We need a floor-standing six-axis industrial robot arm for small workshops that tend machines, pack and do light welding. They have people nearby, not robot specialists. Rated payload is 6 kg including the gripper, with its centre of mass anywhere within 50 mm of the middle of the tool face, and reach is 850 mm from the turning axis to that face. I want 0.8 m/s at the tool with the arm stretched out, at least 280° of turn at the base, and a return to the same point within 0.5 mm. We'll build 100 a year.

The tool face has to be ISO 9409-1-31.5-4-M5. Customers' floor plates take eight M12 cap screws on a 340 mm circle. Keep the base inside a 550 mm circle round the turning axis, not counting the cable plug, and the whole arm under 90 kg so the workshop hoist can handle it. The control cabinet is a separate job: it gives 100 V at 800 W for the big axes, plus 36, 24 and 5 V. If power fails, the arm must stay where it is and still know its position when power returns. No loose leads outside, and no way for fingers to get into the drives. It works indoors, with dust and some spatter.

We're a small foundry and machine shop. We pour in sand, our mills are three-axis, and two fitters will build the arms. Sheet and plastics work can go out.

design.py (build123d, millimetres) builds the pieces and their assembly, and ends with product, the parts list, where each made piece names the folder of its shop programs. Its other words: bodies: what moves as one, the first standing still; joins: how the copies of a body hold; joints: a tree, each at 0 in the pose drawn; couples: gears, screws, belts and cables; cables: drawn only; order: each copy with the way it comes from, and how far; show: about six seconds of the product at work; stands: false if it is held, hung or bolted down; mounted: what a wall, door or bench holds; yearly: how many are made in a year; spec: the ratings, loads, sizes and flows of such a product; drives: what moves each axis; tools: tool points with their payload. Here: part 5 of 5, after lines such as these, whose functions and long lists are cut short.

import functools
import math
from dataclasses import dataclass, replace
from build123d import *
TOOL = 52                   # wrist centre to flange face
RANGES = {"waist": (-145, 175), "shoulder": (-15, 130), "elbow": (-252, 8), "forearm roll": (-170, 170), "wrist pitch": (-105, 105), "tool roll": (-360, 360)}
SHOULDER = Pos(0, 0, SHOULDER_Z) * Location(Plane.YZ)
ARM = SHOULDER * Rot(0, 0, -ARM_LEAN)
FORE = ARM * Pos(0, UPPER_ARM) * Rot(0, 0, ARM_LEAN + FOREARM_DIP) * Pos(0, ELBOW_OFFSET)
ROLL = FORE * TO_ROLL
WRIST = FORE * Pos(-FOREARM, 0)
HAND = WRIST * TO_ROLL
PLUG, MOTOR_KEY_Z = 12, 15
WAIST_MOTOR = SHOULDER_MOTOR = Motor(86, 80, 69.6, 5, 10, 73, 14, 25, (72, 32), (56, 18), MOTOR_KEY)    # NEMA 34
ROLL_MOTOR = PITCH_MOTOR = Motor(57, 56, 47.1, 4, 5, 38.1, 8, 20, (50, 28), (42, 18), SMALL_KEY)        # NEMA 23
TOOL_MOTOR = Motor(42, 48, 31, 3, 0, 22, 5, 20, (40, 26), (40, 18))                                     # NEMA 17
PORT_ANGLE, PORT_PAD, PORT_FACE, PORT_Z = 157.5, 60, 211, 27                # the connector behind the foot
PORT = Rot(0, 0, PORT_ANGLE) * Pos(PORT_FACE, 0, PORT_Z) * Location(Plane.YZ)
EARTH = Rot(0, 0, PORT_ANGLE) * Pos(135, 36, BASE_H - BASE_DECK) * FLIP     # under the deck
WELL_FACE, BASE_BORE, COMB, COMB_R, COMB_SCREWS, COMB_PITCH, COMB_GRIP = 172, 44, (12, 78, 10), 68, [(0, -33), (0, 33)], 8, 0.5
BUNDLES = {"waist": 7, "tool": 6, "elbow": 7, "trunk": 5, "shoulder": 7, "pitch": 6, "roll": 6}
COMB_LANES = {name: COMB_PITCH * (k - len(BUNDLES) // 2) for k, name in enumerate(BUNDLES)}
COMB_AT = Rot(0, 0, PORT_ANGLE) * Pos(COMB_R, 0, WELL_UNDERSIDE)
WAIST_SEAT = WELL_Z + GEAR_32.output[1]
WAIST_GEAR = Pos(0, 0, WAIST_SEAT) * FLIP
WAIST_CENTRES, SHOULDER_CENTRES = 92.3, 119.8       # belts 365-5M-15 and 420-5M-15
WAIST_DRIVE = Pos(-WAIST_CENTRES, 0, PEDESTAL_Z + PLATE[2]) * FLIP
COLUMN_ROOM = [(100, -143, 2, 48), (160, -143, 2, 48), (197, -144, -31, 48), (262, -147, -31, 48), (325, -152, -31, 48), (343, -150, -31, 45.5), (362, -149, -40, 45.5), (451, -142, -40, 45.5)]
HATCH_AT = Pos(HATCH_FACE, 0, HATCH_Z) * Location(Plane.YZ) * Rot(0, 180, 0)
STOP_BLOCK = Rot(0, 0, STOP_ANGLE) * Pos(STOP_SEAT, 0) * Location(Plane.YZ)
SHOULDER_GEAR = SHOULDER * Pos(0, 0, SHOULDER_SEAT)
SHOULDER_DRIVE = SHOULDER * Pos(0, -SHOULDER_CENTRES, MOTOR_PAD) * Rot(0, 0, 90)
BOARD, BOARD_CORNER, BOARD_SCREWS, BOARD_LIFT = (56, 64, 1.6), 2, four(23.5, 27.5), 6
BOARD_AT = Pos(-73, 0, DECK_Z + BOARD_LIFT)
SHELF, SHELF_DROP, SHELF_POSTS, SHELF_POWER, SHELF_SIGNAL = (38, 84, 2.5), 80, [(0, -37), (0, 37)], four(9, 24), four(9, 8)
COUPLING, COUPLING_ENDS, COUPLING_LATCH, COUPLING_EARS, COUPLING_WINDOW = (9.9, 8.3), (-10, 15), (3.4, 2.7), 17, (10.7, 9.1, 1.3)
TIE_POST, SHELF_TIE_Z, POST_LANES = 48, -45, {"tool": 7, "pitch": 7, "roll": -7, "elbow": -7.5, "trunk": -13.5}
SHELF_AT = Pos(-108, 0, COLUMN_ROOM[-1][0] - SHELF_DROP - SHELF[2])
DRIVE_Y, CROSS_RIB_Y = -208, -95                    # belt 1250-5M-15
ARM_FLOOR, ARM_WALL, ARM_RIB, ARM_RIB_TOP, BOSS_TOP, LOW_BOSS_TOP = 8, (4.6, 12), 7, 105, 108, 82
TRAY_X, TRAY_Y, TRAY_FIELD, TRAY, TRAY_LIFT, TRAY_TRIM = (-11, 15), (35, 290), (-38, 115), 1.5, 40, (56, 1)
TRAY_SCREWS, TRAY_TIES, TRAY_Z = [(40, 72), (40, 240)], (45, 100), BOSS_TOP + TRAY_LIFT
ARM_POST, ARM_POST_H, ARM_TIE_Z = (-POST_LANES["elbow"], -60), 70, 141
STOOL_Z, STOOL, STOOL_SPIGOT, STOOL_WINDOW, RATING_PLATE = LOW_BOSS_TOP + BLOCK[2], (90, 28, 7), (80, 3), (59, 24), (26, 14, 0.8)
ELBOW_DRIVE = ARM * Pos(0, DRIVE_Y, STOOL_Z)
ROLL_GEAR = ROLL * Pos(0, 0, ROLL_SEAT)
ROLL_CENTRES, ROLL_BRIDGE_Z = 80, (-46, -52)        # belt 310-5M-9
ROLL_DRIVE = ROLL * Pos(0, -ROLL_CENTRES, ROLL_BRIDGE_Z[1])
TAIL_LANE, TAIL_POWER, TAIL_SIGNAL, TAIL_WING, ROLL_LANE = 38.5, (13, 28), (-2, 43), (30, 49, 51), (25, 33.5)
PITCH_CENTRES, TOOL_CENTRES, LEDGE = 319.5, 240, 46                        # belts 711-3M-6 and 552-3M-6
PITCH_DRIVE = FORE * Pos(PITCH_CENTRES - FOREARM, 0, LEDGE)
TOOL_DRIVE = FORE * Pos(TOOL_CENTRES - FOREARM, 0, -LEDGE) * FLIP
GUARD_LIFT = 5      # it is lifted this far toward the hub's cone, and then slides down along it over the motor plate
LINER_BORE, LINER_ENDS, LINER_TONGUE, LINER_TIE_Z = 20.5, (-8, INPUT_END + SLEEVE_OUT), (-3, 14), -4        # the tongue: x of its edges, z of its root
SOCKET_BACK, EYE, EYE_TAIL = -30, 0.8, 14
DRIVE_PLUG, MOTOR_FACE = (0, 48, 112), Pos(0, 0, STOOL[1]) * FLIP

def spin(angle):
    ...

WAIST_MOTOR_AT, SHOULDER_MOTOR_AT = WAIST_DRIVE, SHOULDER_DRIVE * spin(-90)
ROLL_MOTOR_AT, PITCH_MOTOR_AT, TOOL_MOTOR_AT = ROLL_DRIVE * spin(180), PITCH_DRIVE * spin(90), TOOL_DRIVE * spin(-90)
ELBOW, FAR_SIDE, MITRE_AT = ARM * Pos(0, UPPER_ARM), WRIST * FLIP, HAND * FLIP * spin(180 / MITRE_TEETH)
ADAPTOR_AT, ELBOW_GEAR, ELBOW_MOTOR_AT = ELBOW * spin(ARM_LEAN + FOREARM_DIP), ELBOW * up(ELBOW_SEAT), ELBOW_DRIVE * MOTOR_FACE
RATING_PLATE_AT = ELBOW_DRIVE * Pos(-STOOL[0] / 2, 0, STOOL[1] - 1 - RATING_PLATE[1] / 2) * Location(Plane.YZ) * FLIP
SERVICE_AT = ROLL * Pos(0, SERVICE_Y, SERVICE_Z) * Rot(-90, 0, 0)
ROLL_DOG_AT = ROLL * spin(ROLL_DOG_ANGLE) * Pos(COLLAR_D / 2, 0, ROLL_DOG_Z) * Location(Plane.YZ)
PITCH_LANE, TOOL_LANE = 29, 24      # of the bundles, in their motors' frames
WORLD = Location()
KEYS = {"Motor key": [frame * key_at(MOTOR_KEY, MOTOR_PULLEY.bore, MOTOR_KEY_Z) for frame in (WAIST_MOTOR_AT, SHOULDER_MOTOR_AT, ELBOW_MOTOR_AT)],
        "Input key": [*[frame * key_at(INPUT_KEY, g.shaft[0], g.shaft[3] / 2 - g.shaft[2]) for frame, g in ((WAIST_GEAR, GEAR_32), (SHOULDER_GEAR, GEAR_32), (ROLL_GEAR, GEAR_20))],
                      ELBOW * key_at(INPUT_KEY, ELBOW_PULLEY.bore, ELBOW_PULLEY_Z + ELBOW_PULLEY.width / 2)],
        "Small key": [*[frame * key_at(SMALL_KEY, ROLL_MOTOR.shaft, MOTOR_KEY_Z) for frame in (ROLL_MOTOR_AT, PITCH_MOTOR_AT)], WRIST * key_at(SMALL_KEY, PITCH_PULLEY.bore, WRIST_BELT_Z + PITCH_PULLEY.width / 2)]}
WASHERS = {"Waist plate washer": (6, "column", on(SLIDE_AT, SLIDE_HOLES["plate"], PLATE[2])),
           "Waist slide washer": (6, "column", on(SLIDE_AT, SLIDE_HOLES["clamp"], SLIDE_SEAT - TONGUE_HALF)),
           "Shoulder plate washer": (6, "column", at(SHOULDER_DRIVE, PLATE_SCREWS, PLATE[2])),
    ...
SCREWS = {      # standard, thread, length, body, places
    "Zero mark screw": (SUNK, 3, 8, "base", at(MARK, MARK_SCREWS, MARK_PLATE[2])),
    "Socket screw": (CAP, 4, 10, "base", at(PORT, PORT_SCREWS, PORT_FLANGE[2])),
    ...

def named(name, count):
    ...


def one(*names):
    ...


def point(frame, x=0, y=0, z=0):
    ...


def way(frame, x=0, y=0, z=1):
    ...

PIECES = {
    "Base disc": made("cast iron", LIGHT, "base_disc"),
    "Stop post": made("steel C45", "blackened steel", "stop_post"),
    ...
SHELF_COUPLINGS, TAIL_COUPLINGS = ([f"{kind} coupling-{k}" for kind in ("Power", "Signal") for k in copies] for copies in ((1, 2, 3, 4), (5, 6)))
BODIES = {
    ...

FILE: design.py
    "pitch input": one("Pitch wave generator", "Pitch pulley", "Small key-3"), "pitch rotor": one("Pitch motor rotor", "Pitch pinion", "Small key-2"),
    "wrist": one("Wrist body", "Pitch gear output", "Stub axle", "Fork bearing inner ring", "Fork circlip", "Tool gear housing", "Flange ring") + named("Cross bearing outer ring", 2) + named("Wrist pad", 2),
    "tool rotor": one("Tool motor rotor", "Tool pinion"),
    "cross shaft": one("Cross shaft", "Cross mitre gear", "Cross pulley") + named("Cross bearing inner ring", 2) + named("Cross shim", 3),
    "tool input": one("Tool wave generator", "Tool mitre gear"),
    "flange": one("Tool flange", "Tool gear output")}
for name, (*size, body, places) in (SCREWS | WASHERS).items():
    BODIES[body] += named(name, len(places))


def hinge(name, parent, moves, frame, z=0):
    return {"name": name, "type": "hinge", "on": parent, "moves": moves, "at": point(frame, z=z), "axis": way(frame), **({"range": list(RANGES[name])} if name in RANGES else {})}


# With the elbow folded far back, or the wrist near the floor, the controller narrows the other ranges; each stands here whole
JOINTS = [
    hinge("waist", "base", "column", WORLD, WAIST_SEAT - 10), hinge("shoulder", "column", "upper arm", SHOULDER_GEAR, 10), hinge("elbow", "upper arm", "elbow housing", ELBOW_GEAR, 10),
    hinge("forearm roll", "elbow housing", "forearm", ROLL_GEAR, 10), hinge("wrist pitch", "forearm", "wrist", WRIST), hinge("tool roll", "wrist", "flange", HAND, 28),
    *[hinge(body, parent, body, frame, z) for body, parent, frame, z in (
        ("waist input", "column", WAIST_GEAR, 0), ("waist rotor", "column", WAIST_DRIVE, 0), ("shoulder input", "column", SHOULDER_GEAR, 0), ("shoulder rotor", "column", SHOULDER_DRIVE, 0),
        ("elbow input", "upper arm", ELBOW_GEAR, 30), ("elbow rotor", "upper arm", ELBOW_DRIVE, STOOL[1]),
        ("roll input", "elbow housing", ROLL_GEAR, 0), ("roll rotor", "elbow housing", ROLL_DRIVE, 0), ("pitch input", "forearm", WRIST, 50), ("pitch rotor", "forearm", PITCH_DRIVE, 0),
        ("tool input", "wrist", HAND, 15), ("cross shaft", "wrist", FAR_SIDE, 35), ("tool rotor", "forearm", TOOL_DRIVE, 0))]]


def geared(follows, drive, ratio, *between):
    return {"follows": follows, "drive": drive, "ratio": ratio, "between": one(*between), "unit": True}


def belted(follows, drive, follower, driver, strap):
    return {"follows": follows, "drive": drive, "between": one(follower, driver), "belt": f"{strap}-1"}


COUPLES = [
    geared("waist input", "waist", -50, "Waist wave generator", "Waist gear output"), belted("waist rotor", "waist input", "Motor pulley-1", "Input pulley-1", "Waist belt"),
    geared("shoulder input", "shoulder", -100, "Shoulder wave generator", "Shoulder gear output"), belted("shoulder rotor", "shoulder input", "Motor pulley-2", "Input pulley-2", "Shoulder belt"),
    # The elbow's unit is driven from the link that holds its output, so its housing follows the input's way at 81:1.
    geared("elbow input", "elbow", 81, "Elbow wave generator", "Elbow gear housing"), belted("elbow rotor", "elbow input", "Drive pulley", "Elbow pulley", "Elbow belt"),
    geared("roll input", "forearm roll", -50, "Roll wave generator", "Roll gear output"), belted("roll rotor", "roll input", "Roll pinion", "Roll pulley", "Roll belt"),
    geared("pitch input", "wrist pitch", -50, "Pitch wave generator", "Pitch gear output"), belted("pitch rotor", "pitch input", "Pitch pinion", "Pitch pulley", "Pitch belt"),
    geared("tool input", "tool roll", -50, "Tool wave generator", "Tool gear output"),
    {"follows": "cross shaft", "drive": "tool input", "ratio": 1, "between": one("Cross mitre gear", "Tool mitre gear")},
    belted("tool rotor", "cross shaft", "Tool pinion", "Cross pulley", "Tool belt")]

DRIVES = [{"joint": joint, "by": one(f"{motor} motor stator", f"{motor} motor rotor"), "rated": rated, "peak": peak, "speed": speed, "brake": True, **more}
          for joint, motor, rated, peak, speed, more in (
              ("waist", "Waist", 60, 100, 90, {}), ("shoulder", "Shoulder", 145, 220, 60, {}), ("elbow", "Elbow", 60, 85, 75, {}),
              ("forearm roll", "Roll", 16, 28, 120, {}), ("wrist pitch", "Pitch", 10, 18, 120, {}), ("tool roll", "Tool", 3.5, 7, 150, {"with": "wrist pitch"}))]

JOINS = [[*one(a, b), join] for join, pairs in {
    "press": [("Stop post", "Base disc"), ("Roll stop pin", "Elbow housing"), ("Roll pad", "Roll stop pin"), ("Roll dog", "Roll collar"),
              ("Hub dowel", "Column"), ("Elbow dowel", "Elbow housing"), ("Collar dowel", "Roll collar"), ("Cross bearing outer ring-2", "Stub axle"),
              ("Cable sleeve-1", "Base disc"), ("Cable sleeve-2", "Upper arm core"), ("Elbow sleeve", "Elbow adaptor"), ("Roll sleeve", "Roll collar"),
              *[pair for k in (1, 2) for pair in ((f"Shoulder stop pin-{k}", "Upper arm core"), (f"Shoulder buffer-{k}", f"Shoulder stop pin-{k}"), (f"Elbow stop pin-{k}", "Upper arm core"), ("Elbow pad", f"Elbow stop pin-{k}"),
                                                  (f"Jack pin-{k}", "Upper arm core"), (f"Cross bearing inner ring-{k}", "Cross shaft"))]],
    "glue": [("Edge trim", "Drive shield"), ("Tray trim", "Cable tray"), ("Rating plate", "Motor stool"), ("Lead hood", "Upper arm cover"), ("Roll pad", "Elbow housing"), *[pair for k in (1, 2) for pair in ((f"Waist pad-{k}", "Foot"), (f"Wrist pad-{k}", "Wrist body"), (f"Light pipe-{k}", "Head cover"))]],
    "tie": [("Shelf tie", "Tie post-1"), ("Trunk tie", "Tie post-2"), ("Elbow tie", "Elbow sleeve"), ("Roll tie", "Roll motor stator"), ("Pitch tie", "Pitch brake"), ("Tool tie", "Tool brake"),
            ("Tray tie-1", "Cable tray"), ("Tray tie-2", "Cable tray"), ("Arm tie", "Arm post")],
    "snap": [("Fork circlip", "Stub axle"), *[(copy, "Coupling shelf") for copy in SHELF_COUPLINGS], *[(copy, "Roll motor bridge") for copy in TAIL_COUPLINGS]]}.items() for a, b in pairs]


# ---------------------------------------------------------------- order of assembly
def put(names, frame, travel, z=1, **axis):
    return {"put": one(*names) if isinstance(names, (list, tuple)) else [names] if names[0] == "@" else one(names), "from": way(frame, z=z, **axis), "travel": travel}


def first(*names):
    return {"put": one(*names)}


def group(name, *steps):
    return {"group": name, "steps": [s for step in steps for s in (step if isinstance(step, list) else [step])]}


def fasten(*names, lift=2):
    """One step for each direction that the screws or washers go in."""
    steps = []
    for name in names:
        places, ways = (SCREWS | WASHERS)[name][-1], {}
        for copy, place in zip(named(name, len(places)), places):
            ways.setdefault(tuple(round(v, 4) + 0.0 for v in way(place)), []).append(copy)
        steps += [{"put": copies, "from": list(w), "travel": SCREWS[name][2] + lift if name in SCREWS else 10} for w, copies in ways.items()]
    return steps


def keyed(name, k=1):
    return put(f"{name}-{k}", KEYS[name][k - 1], 8)


def looped(name):
    return {"put": one(name), "in_place": "threaded"}


def tied(name):
    return {"put": one(name), "in_place": "tied"}


def motor(joint):
    return [f"{joint} motor stator", f"{joint} motor rotor", f"{joint} brake", f"{joint} encoder"]


def gear(joint):
    return [f"{joint} gear housing", f"{joint} gear output", f"{joint} wave generator"]


def bearing(name, k=1):
    return [f"{name} bearing inner ring-{k}", f"{name} bearing outer ring-{k}"]


# A motor's slotted screws go in once its belt is on: the motor is drawn back with a spring balance, by the waist's draw screw or by the elbow drive's jack screws, and they are tightened.
# Each link is wired as it is built and plugged to the next; the bundles are clamped and tied with their joint at mid-range and their slack laid in. Cables have no steps here
ORDER = group("all",
    first("Base disc"), put("Stop post", WORLD, 25), put("Zero mark", WORLD, 10), fasten("Zero mark screw"),
    put("Harness socket", PORT, 35), fasten("Socket screw"), put("Earth terminal", EARTH, 45), fasten("Earth screw"),
    group("waist gear", first(*gear("Waist")), keyed("Input key", 1), put("Input pulley-1", WORLD, 22), fasten("Waist input set screw"), put("Cable sleeve-1", WORLD, 85, -1)),

    group("waist motor", first(*motor("Waist")), keyed("Motor key", 1), put("Motor plate-1", WORLD, 28, -1), fasten("Waist motor screw"), put("Motor pulley-1", WORLD, 22, -1), fasten("Waist pulley set screw"),
          put("Waist slide", WORLD, 20, -1), fasten("Waist plate washer", "Waist plate screw")),
    group("foot", first("Foot"), put(named("Waist pad", 2), WORLD, 20, -1), put("@waist gear", WORLD, 50, -1), fasten("Waist flange screw"),
          put("Waist belt", WORLD, 80), put("@waist motor", WORLD, 80), fasten("Waist draw screw", "Waist slide washer", "Waist slide screw")),
    put("@foot", WORLD, 50), fasten("Waist output screw"), put("Harness clamp", WORLD, 20, -1), fasten("Harness clamp screw"),
    group("shelf", first("Coupling shelf"), put(named("Shelf standoff", 2), WORLD, 10), put(named("Tie post", 2), WORLD, 10, -1), put(SHELF_COUPLINGS, WORLD, 20)),
    group("column", first("Column"), put("Hub dowel", SHOULDER, 12), put("@shelf", WORLD, 340, -1), fasten("Shelf screw")),
    put("@column", WORLD, 130), fasten("Column bolt"), tied("Shelf tie"), tied("Trunk tie"), put("Nose cover", WORLD, 80), fasten("Nose cover screw"),
    group("shoulder motor", first(*motor("Shoulder")), keyed("Motor key", 2), put("Motor plate-2", SHOULDER, 28), fasten("Shoulder motor screw"), put("Motor pulley-2", SHOULDER, 22), fasten("Shoulder pulley set screw")),
    group("hub", first("Shoulder hub"), put("Shoulder stop", SHOULDER * STOP_BLOCK, 10), fasten("Shoulder stop screw"), put("Shoulder belt", SHOULDER, 115, 0, y=-1)),
    group("shoulder gear", first(*gear("Shoulder")), keyed("Input key", 2), put("Input pulley-2", SHOULDER, 22, -1), fasten("Shoulder input set screw"), put("Cable sleeve-2", SHOULDER, 85)),
    put("@shoulder motor", SHOULDER, 135), put("@hub", SHOULDER, 60), fasten("Hub bolt"), put("@shoulder gear", SHOULDER, 65), fasten("Shoulder flange screw"),
    fasten("Shoulder plate washer", "Shoulder plate screw"), {"put": one("Belt guard"), "path": [way(SHOULDER, z=GUARD_LIFT), way(SHOULDER, y=-33, z=17), way(SHOULDER, z=50)]}, fasten("Belt guard screw"),
    group("upper arm", first("Upper arm core"), put(named("Shoulder stop pin", 2) + named("Elbow stop pin", 2), ARM, 25, -1), put([*named("Shoulder buffer", 2), "Elbow pad"], ARM, 25, -1),
          put(named("Jack pin", 2), ARM, 20), put(named("Cover standoff", 6) + named("Tray standoff", 2), ARM, 10)),
    put("@upper arm", ARM, 30), fasten("Shoulder output screw"), put("Arm post", ARM, 10),
    group("tool gear", first(*gear("Tool")), put("Tool mitre gear", HAND, 16, -1), fasten("Tool mitre set screw")),
    # Each of these three presses drives one ring: the anvil backs the cross shaft's end, then the stub axle, then the shaft's other end.
    group("cross shaft", first("Cross shaft"), put(bearing("Cross", 2), FAR_SIDE, 18)),
    group("stub axle", first("Stub axle"), put("@cross shaft", FAR_SIDE, 50), put(bearing("Cross", 1), WRIST, 20), put("Cross shim-1", WRIST, 16),
          put("Cross mitre gear", WRIST, 16), fasten("Cross mitre set screw")),
    group("wrist body", first("Wrist body"), put(named("Wrist pad", 2), FAR_SIDE, 12)),
    group("pitch gear", first(*gear("Pitch")), keyed("Small key", 3)),
    group("forearm", first("Forearm core"), put("@wrist body", HAND, 75), put("@pitch gear", WRIST, 30), fasten("Pitch flange screw", "Pitch output screw"), put("Wrist stop pin", FAR_SIDE, 36),
          put("@tool gear", HAND, 60), put("Flange ring", HAND, 10), fasten("Flange ring screw"), put("Tool flange", HAND, 12), fasten("Tool flange screw"),
          put("@stub axle", FAR_SIDE, 52), fasten("Stub axle screw"), put(bearing("Fork"), FAR_SIDE, 32), put("Fork circlip", FAR_SIDE, 18), put("Cross shim-2", FAR_SIDE, 14), put("Cross shim-3", FAR_SIDE, 14),
          put("Cross pulley", FAR_SIDE, 12), put("Pitch pulley", WRIST, 12), fasten("Cross pulley set screw", "Pitch input set screw")),
    group("pitch motor", first(*motor("Pitch")), keyed("Small key", 2), put("Pitch motor plate", WRIST, 22), fasten("Pitch motor screw"), put("Pitch pinion", WRIST, 12), fasten("Pitch pulley set screw")),
    group("tool motor", first(*motor("Tool")), put("Tool motor plate", FAR_SIDE, 22), fasten("Tool motor screw"), put("Tool pinion", FAR_SIDE, 12), fasten("Tool pulley set screw")),
    group("roll gear", first(*gear("Roll")), keyed("Input key", 3), put("Roll pulley", ROLL, 16, -1), fasten("Roll input set screw"), put("Roll sleeve", ROLL, 75)),
    group("roll motor", first(*motor("Roll")), keyed("Small key", 1), put("Roll motor bridge", ROLL, 24), fasten("Roll motor screw"), put("Roll pinion", ROLL, 16), fasten("Roll pulley set screw"),
          put(TAIL_COUPLINGS, ROLL, 20, -1)),
    group("collar", first("Roll collar"), put("Roll dog", ROLL_DOG_AT, 12), put("Collar dowel", ROLL, 10)),
    group("elbow gear", first(*gear("Elbow")), keyed("Input key", 4)),
    group("elbow housing", first("Elbow housing"), put("Elbow dowel", ARM, 16), put("Roll stop pin", ROLL, 14), put("Roll pad", ROLL, 14), put("Elbow adaptor", ARM, 15), fasten("Elbow adaptor bolt"),
          put("Elbow sleeve", ARM, 90), tied("Elbow tie"), put("@elbow gear", ARM, 80), fasten("Elbow flange screw"),
          put("@roll gear", ROLL, 70), fasten("Roll flange screw", "Drum blanking screw"), put("Roll belt", ROLL, 20, -1), put("@roll motor", ROLL, 25, -1), fasten("Roll bridge washer", "Roll bridge screw"),
          tied("Roll tie"), put("Service block", SERVICE_AT, 10), fasten("Service block screw"),
          put("@collar", ROLL, 30), put("@forearm", ROLL, 20), fasten("Collar bolt"),
          put("@pitch motor", WRIST, 115), looped("Pitch belt"), fasten("Pitch plate washer", "Pitch plate screw"), tied("Pitch tie"),
          put("@tool motor", FAR_SIDE, 105), looped("Tool belt"), fasten("Tool plate washer", "Tool plate screw"), tied("Tool tie"),
          put("Forearm shell-1", WRIST, 16), put("Forearm shell-2", FAR_SIDE, 16), fasten("Shell screw")),
    put("@elbow housing", ARM, 100, -1), fasten("Elbow output screw"), put("Elbow pulley", ARM, 25), fasten("Elbow input set screw"),
    group("stool", first("Motor stool"), put("Rating plate", RATING_PLATE_AT, 5)),
    group("elbow drive", first(*motor("Elbow")), keyed("Motor key", 3), put("Drive pulley", ARM, 26, -1), fasten("Drive pulley set screw"),
          put("@stool", ARM, 32, -1), put("Drive block", ARM, 45, -1), fasten("Elbow motor screw")),
    # The belt is fed through the stool's window and over the drive pulley's free end, and then laid on the elbow pulley with the block slid up.
    put("@elbow drive", ARM, 45), looped("Elbow belt"), fasten("Jack screw"), group("shield", first("Drive shield"), put("Edge trim", ARM, 30)), {"put": ["@shield"], "path": [way(ARM, y=8, z=0), way(ARM, z=225)]},
    fasten("Drive block washer", "Drive block bolt"),
    group("tray", first("Cable tray"), put("Tray trim", ARM, 12, 0, y=1)), put("@tray", ARM, 15), fasten("Tray screw"), tied("Tray tie-1"), tied("Tray tie-2"), tied("Arm tie"),
    put(named("Board spacer", 4), WORLD, 10), put("Brake board", WORLD, 15), fasten("Board screw", lift=20),
    group("head cover", first("Head cover"), put(named("Light pipe", 2), WORLD, 22)), put("@head cover", WORLD, 140), fasten("Head cover screw"),
    put("Column hatch", HATCH_AT, 15), fasten("Hatch screw"), put("Tail cover", ROLL, 130, -1), fasten("Tail cover screw", "Tail cover bolt"),
    group("arm cover", first("Upper arm cover"), put("Lead hood", ARM, 15)), put("@arm cover", ARM, 270), fasten("Arm cover screw", "Arm side screw"))["steps"]


# ---------------------------------------------------------------- harness
def cable(d, *corners, finish="black rubber"):
    """A cable through (body, frame, x, y, z) corners, bent at a little over three diameters. It sweeps freely past a corner that has no body."""
    points = [Vector(point(*c[1:])) for c in corners]
    ways = [(b - a).normalized() for a, b in zip(points, points[1:])]
    through = [(corners[0][0], points[0], ways[0])]
    for corner, p, a, b in zip(corners[1:], points[1:], ways, ways[1:]):
        reach = 3.1 * d * math.tan(math.radians(a.get_angle(b)) / 2)
        through += [(corner[0], p - a * reach, a), (corner[0], p + b * reach, b)] if reach > 1 else [(corner[0], p, (a + b).normalized())]
    through.append((corners[-1][0], points[-1], ways[-1]))
    return {"d": d, "finish": finish, "through": [[body, [round(v, 2) for v in p], [round(v, 4) for v in w]] for body, p, w in through if body]}


def from_socket(name):
    """From the socket's clamp to the comb; from there loose, up the waist bore and past the waist motor."""
    side, (x, y), in_comb = COMB_LANES[name], WAIST_LANES[name], (COMB_GRIP - BUNDLES[name]) / 2
    return [("base", PORT, side, -4, SOCKET_BACK), ("base", PORT, side, -4, -50), ("base", COMB_AT, 56, side, -7), *[("base", COMB_AT, way * COMB[0] / 2, side, in_comb) for way in (1, -1)],
            ("base", spin(PORT_ANGLE + 180), x, y, 4 if x > 0 else 8), (None, spin(PORT_ANGLE + 180), x, y, 60), (None, WORLD, x, y, 144), ("column", WORLD, x - 39, y, COLUMN_ROOM[2][0] - 8)]


def over_waist_motor(name, bow):
    """Loose, in a bow toward the hatch."""
    x, y = WAIST_LANES[name]
    return [*from_socket(name), ("column", WORLD, x - 39, y, 246 + x), ("column", WORLD, *bow, 246 + x)]


def to_post(name, bow):
    """Up beside the shoulder's brake. The waist's loose length ends in the tie on a post of the shelf."""
    way, x = math.copysign(1, bow[1]), POST_LANES[name]
    return [*over_waist_motor(name, bow), *[("column", SHELF_AT, x, way * y, SHELF_TIE_Z + z) for y, z in ((BESIDE_BRAKE, -18), (SHELF_POSTS[1][1], -2), (SHELF_POSTS[1][1], 9))]]


def to_shelf(k, name, rear):
    x, y = SHELF_POWER[k]
    return [*to_post(name, (rear, math.copysign(BESIDE_BRAKE, y))), ("column", SHELF_AT, x, y, COUPLING_ENDS[0] - 7), ("column", SHELF_AT, x, y, COUPLING_ENDS[0])]


def round_waist_motor():
    """The waist's own bundle goes loose round the encoder, to the clamp at its plug."""
    (x, y), (px, py, pz) = WAIST_LANES["waist"], point(WAIST_MOTOR_AT, *WAIST_MOTOR.plug)
    return [*from_socket("waist"), *[("column", WORLD, *at, pz - 2) for at in ((x - 39, y), (-62, BESIDE_BRAKE), (-138, BESIDE_BRAKE), (-138, py), (px - PLUG / 2, py))]]


def under_shelf(k):
    """The encoder's quad leaves its bundle for the signal coupling."""
    (x, y), side = SHELF_POWER[k], SHELF_SIGNAL[k][1]
    return [("column", SHELF_AT, x, y, COUPLING_ENDS[0] - 12), ("column", SHELF_AT, x + 2, side, COUPLING_ENDS[0] - 10), ("column", SHELF_AT, x + 2, side, COUPLING_ENDS[0])]


def from_shelf(k, plugs=SHELF_POWER):
    """Up from a coupling, and into the shoulder bore."""
    (x, y), lane = plugs[k], SHOULDER_LANES[k]
    return [("column", SHELF_AT, x, y, COUPLING_ENDS[1]), ("column", SHELF_AT, x, y, point(ARM, *lane)[2] - SHELF_AT.position.Z), ("column", ARM, *lane, -55)]


def along_arm(k):
    """Through the shoulder to the tray's ties; from there loose, in a bow on the tray and down the elbow's sleeve, to the tie on its tongue."""
    (x, y), over = SHOULDER_LANES[k], ON_TRAY + TRAY_TRIM[1]
    bow = [(x, y, ON_TRAY), (x, TRAY_FIELD[1] + 10, ON_TRAY), (x + TRAY_BOW, 200, ON_TRAY), (x, TRAY_Y[1] - 15, over)]
    return [*[("upper arm", ARM, *corner) for corner in bow], ("upper arm", ELBOW, *ELBOW_LANES[k], over),
            (None, ELBOW, *ELBOW_LANES[k], 90), (None, ADAPTOR_AT, *TONGUE_LANES[k], 40), ("elbow housing", ADAPTOR_AT, *TONGUE_LANES[k], LINER_TIE_Z)]


def in_tail(y, z, x=TAIL_LANE):
    """Beside the roll motor, in its frame."""
    return ("elbow housing", ROLL_MOTOR_AT, x, y, z)


def to_tail(k, y):
    """From the tongue to a coupling beside the roll motor."""
    return [("elbow housing", ADAPTOR_AT, *TONGUE_LANES[k], LINER_ENDS[0] - 6), in_tail(y, -ROLL_BRIDGE_Z[1] - TONGUE_LANES[k][0]), in_tail(y, TAIL_ENDS[0])]


def tail_branch(k, end):
    """The encoder's quad and the brake's pair, from their bundle to the signal coupling."""
    way = math.copysign(1, end)
    return [in_tail(TAIL_POWER[k], end + 21 * way), in_tail(TAIL_SIGNAL[k], end + 7 * way), in_tail(TAIL_SIGNAL[k], end)]


def through_roll(k, rear, lane):
    """From a coupling to the tie on the roll motor; from there loose, in a loop toward the tail's end and forward through the roll bore."""
    y, side = TAIL_POWER[k], 7 * (1 - k) - TAIL_LANE
    return [in_tail(y, TAIL_ENDS[1]), in_tail(y, rear - ROLL_BRIDGE_Z[1]), ("elbow housing", ROLL, side, -44, rear), ("elbow housing", ROLL, side, -44, -92), ("elbow housing", ROLL, lane, 0, -72), ("forearm", ROLL, lane, 0, 62)]


def from_board(y, drop):
    """From a plug of the brake board, and down through the deck."""
    return [("column", BOARD_AT, -BOARD[0] / 2 + 0.5, y, BOARD[2] + 2.5), ("column", BOARD_AT, drop - BOARD_AT.position.X, y, BOARD[2] + 2.5)]


def brake_lead(k, y):
    """Down behind the shelf, and up into a signal coupling."""
    x, side = SHELF_SIGNAL[k][0] - 2, SHELF_SIGNAL[k][1]
    return [*from_board(y, -131), ("column", SHELF_AT, -131 - SHELF_AT.position.X, y, COUPLING_ENDS[0] - 10), ("column", SHELF_AT, x, side, COUPLING_ENDS[0] - 10), ("column", SHELF_AT, x, side, COUPLING_ENDS[0])]


def plug(body, frame, m, x=0, y=0, z=0):
    """A point at the motor's plug: (x, y, z) from its middle."""
    return (body, frame, m.plug.X + x, m.plug.Y + y, m.plug.Z + z)


TRUNK_Y, BRAKE_LEADS_Y = 10, (-21, -18, -15, -12, -9, -6)
GREY, ON_TRAY, TAIL_ENDS = "grey rubber", TRAY_Z + TRAY + 3.2, [SHELF[2] - z for z in COUPLING_ENDS]
SHOULDER_LANES = [(6.5, 2), (0, -9), (-6.5, 2), (0, 4)]     # tool, elbow, roll, pitch
ELBOW_LANES, TONGUE_LANES, TRAY_BOW, BESIDE_BRAKE = {0: (6.2, 2), 2: (-6.2, 1), 3: (0, 5)}, {0: (-1.3, 0), 2: (-6.5, -3), 3: (-6.5, 3)}, 22, 40.7
WAIST_LANES = {name: (4.5 if k % 2 else -2.5, 10.5 - 3.5 * k) for k, name in enumerate(BUNDLES)}      # two rows in the bore
# The cabinet is left out. It holds six closed-loop stepper drives, the fuse of each rail, a key switch that lifts one brake at a time, and a safety relay.
#   A stop button makes the drives brake to rest; 0.4 s later the relay's contactors cut motors and brakes (stop category 1). Without power all six brakes close.
#   The absolute encoders keep every axis's position without power, so the arm needs no homing run; their zeros are set on the gauge pins, and again after work on a belt or motor.
#   100 V, 8 A for drives 1 to 3, each limited to its reducer's peak torque; 36 V, 5 A for drives 4 to 6; 24 V, 3 A for the brake board, whose coils take 1.6; 5 V, 0.1 A from each drive for its encoder.
#   Each motor has a bundle of torsion-rated robot wire (+-360 degrees a metre), fine-stranded ETFE cores that lie loose and greased in a braided sleeve: four phases, earth,
#   a screened quad of 2.8 for the encoder (5 V, return, one serial pair) and, beyond the shelf, the brake's pair of 1.0.
#   A bundle is held only at its plugs, the comb and the ties. Across a joint it is loose from one of them to the next, with its slack in a bow, and twists over that whole length:
#   at the waist from the comb to the shelf's posts or its motor's clamp, 450 or more; at the shoulder from the shelf to the tray's first tie or the arm's post;
#   at the elbow from the tray's second tie to the sleeve's tongue, 385;
#   at the roll from the tie on the roll motor to that on its own motor, 505 or more. The corners between only say where it lies.
#   7 mm bundles (0.8 mm2 cores of 1.6): drive 1 waist 7 A; drive 2 shoulder 7 A; drive 3 elbow 5 A.
#   6 mm bundles (0.5 mm2 cores of 1.3): drive 4 roll 3 A; drive 5 pitch 3 A; drive 6 tool 2 A.
#   5 mm trunk, to J1 of the brake board: 24 V, return, the six drives' brake outputs, and a line back that is live while any coil is. The safety relay tests that line
#   before each start and at each stop, and keeps the 24 V off if a brake is lifted unasked.
#   3 mm pairs from its J2, each behind a 0.5 A fuse and a high-side switch: to the waist and shoulder motors, and to the four signal couplings on the shelf.
#   The socket uses 24 phase, 24 encoder, 6 screen and 9 trunk contacts: 63 of its 72. Its earth goes to the disc, and by each motor's earth core to that motor's link.
#   The harness parts at the shelf and in the tail. A power coupling takes a motor's phases (5 A at most on 8.5 A contacts), earth and screen; a signal coupling its encoder and brake.
#   Only the halves without ears, 13.5 over their corners, go through the elbow's and the roll's sleeves, one behind the other. Each bundle is drawn as one round line
CABLES = [
    cable(3, ("base", PORT, 36, 5, SOCKET_BACK), ("base", PORT, 36, 5, -37), ("base", EARTH, EYE_TAIL + 8, 0, 2.2), ("base", EARTH, EYE_TAIL, 0, 2.2), finish="green rubber"),
    cable(7, *round_waist_motor()),
    cable(7, *over_waist_motor("shoulder", (-140, -33)), plug("column", SHOULDER_MOTOR_AT, SHOULDER_MOTOR, x=-34), plug("column", SHOULDER_MOTOR_AT, SHOULDER_MOTOR, x=-PLUG / 2)),
    cable(7, *to_shelf(1, "elbow", -143)), cable(6, *to_shelf(2, "roll", -138)), cable(6, *to_shelf(3, "pitch", -128)), cable(6, *to_shelf(0, "tool", -130)),
    cable(7, *from_shelf(1), ("upper arm", ARM, *SHOULDER_LANES[1], LOW_BOSS_TOP + 6), *[("upper arm", ARM, 0, ARM_POST[1], z) for z in (112, 168)],
          ("upper arm", ARM, 0, DRIVE_Y + DRIVE_PLUG[1], 168), ("upper arm", ELBOW_DRIVE, *DRIVE_PLUG[:2], DRIVE_PLUG[2] - 10)),
    cable(6, *from_shelf(2), *along_arm(2), ("elbow housing", ADAPTOR_AT, *TONGUE_LANES[2], -ROLL_LANE[0] - 1), *[in_tail(ROLL_LANE[1], z, ROLL_LANE[0]) for z in (34, -ROLL_MOTOR.length - 4)],
          in_tail(ROLL_MOTOR.plug.Y, ROLL_MOTOR.plug.Z, ROLL_LANE[0]), plug("elbow housing", ROLL_MOTOR_AT, ROLL_MOTOR, x=PLUG / 2)),
    cable(6, *from_shelf(3), *along_arm(3), *to_tail(3, TAIL_POWER[1])),
    cable(6, *from_shelf(0), *along_arm(0), *to_tail(0, TAIL_POWER[0])),
    cable(6, *through_roll(1, -160, -3.3), ("forearm", FORE, -98, -37, -14), ("forearm", FORE, -166, -39, -14), ("forearm", PITCH_MOTOR_AT, 0, PITCH_LANE + 0.5, -14 - LEDGE),
          ("forearm", PITCH_MOTOR_AT, 0, PITCH_LANE, PITCH_MOTOR.plug.Z + PLUG / 2)),
    cable(6, *through_roll(0, -150, 3.3), ("forearm", FORE, -96, 37, -12), ("forearm", FORE, -172, 37, -12), ("forearm", TOOL_MOTOR_AT, 0, TOOL_LANE + 0.5, 12 - LEDGE),
          ("forearm", TOOL_MOTOR_AT, 0, TOOL_LANE, TOOL_MOTOR.plug.Z + PLUG / 2)),
    cable(5, *to_post("trunk", (-149, 28)), ("column", WORLD, -131, 28, 355), ("column", WORLD, -131, TRUNK_Y, 385), *from_board(TRUNK_Y, -131)[::-1], finish=GREY),
    cable(3, *from_board(BRAKE_LEADS_Y[0], -134), ("column", WORLD, -134, BRAKE_LEADS_Y[0], 400), ("column", WORLD, -141, -41, 350), ("column", WORLD, -141, -41, 262),
          plug("column", WAIST_MOTOR_AT, WAIST_MOTOR, x=WAIST_CENTRES - 141, z=-4), plug("column", WAIST_MOTOR_AT, WAIST_MOTOR, x=-PLUG / 2, z=-4), finish=GREY),
    cable(3, *from_board(BRAKE_LEADS_Y[5], -134), plug("column", SHOULDER_MOTOR_AT, SHOULDER_MOTOR, x=BRAKE_LEADS_Y[5], y=PLUG / 2), finish=GREY),
    *[cable(3, *brake_lead(k, y), finish=GREY) for k, y in zip((3, 0, 1, 2), BRAKE_LEADS_Y[1:5])],
    *[cable(3, *branch) for k in range(len(SHELF_SIGNAL)) for branch in (under_shelf(k), from_shelf(k, SHELF_SIGNAL))],
    *[cable(3, *tail_branch(k, end)) for k in range(len(TAIL_SIGNAL)) for end in TAIL_ENDS]]

product = {
    "name": "Six-axis industrial robot arm, 6 kg",
    "yearly": 100,
    "pieces": PIECES, "bodies": BODIES, "joins": JOINS, "joints": JOINTS, "couples": COUPLES, "drives": DRIVES, "order": ORDER, "cables": CABLES,
    "tools": [{"on": "Tool flange-1", "at": point(HAND, z=TOOL), "payload_kg": 6}],
    "stands": False, "mounted": ["Base disc-1"],
    "spec": {"grams": 80000, "volts": 100, "watts": 800, "mates": [["Tool flange-1", "PCD 31.5"], ["Base disc-1", "PCD 340"]]},
    "show": [{"move": {"waist": -40, "shoulder": 62, "elbow": -32, "wrist pitch": 47}, "seconds": 1.4},
             {"move": {"shoulder": 35, "elbow": -45, "wrist pitch": 80, "tool roll": 90}, "seconds": 0.9},
             {"move": {"waist": 125, "shoulder": 45, "elbow": -75, "forearm roll": 90, "wrist pitch": -40, "tool roll": 180}, "seconds": 2},
             {"move": {"waist": 90, "shoulder": 75, "elbow": -60, "forearm roll": 0, "wrist pitch": 60, "tool roll": -90}, "seconds": 1.4},
             {"move": {"waist": 0, "shoulder": 0, "elbow": 0, "wrist pitch": 0, "tool roll": 0}, "seconds": 1.5}]}
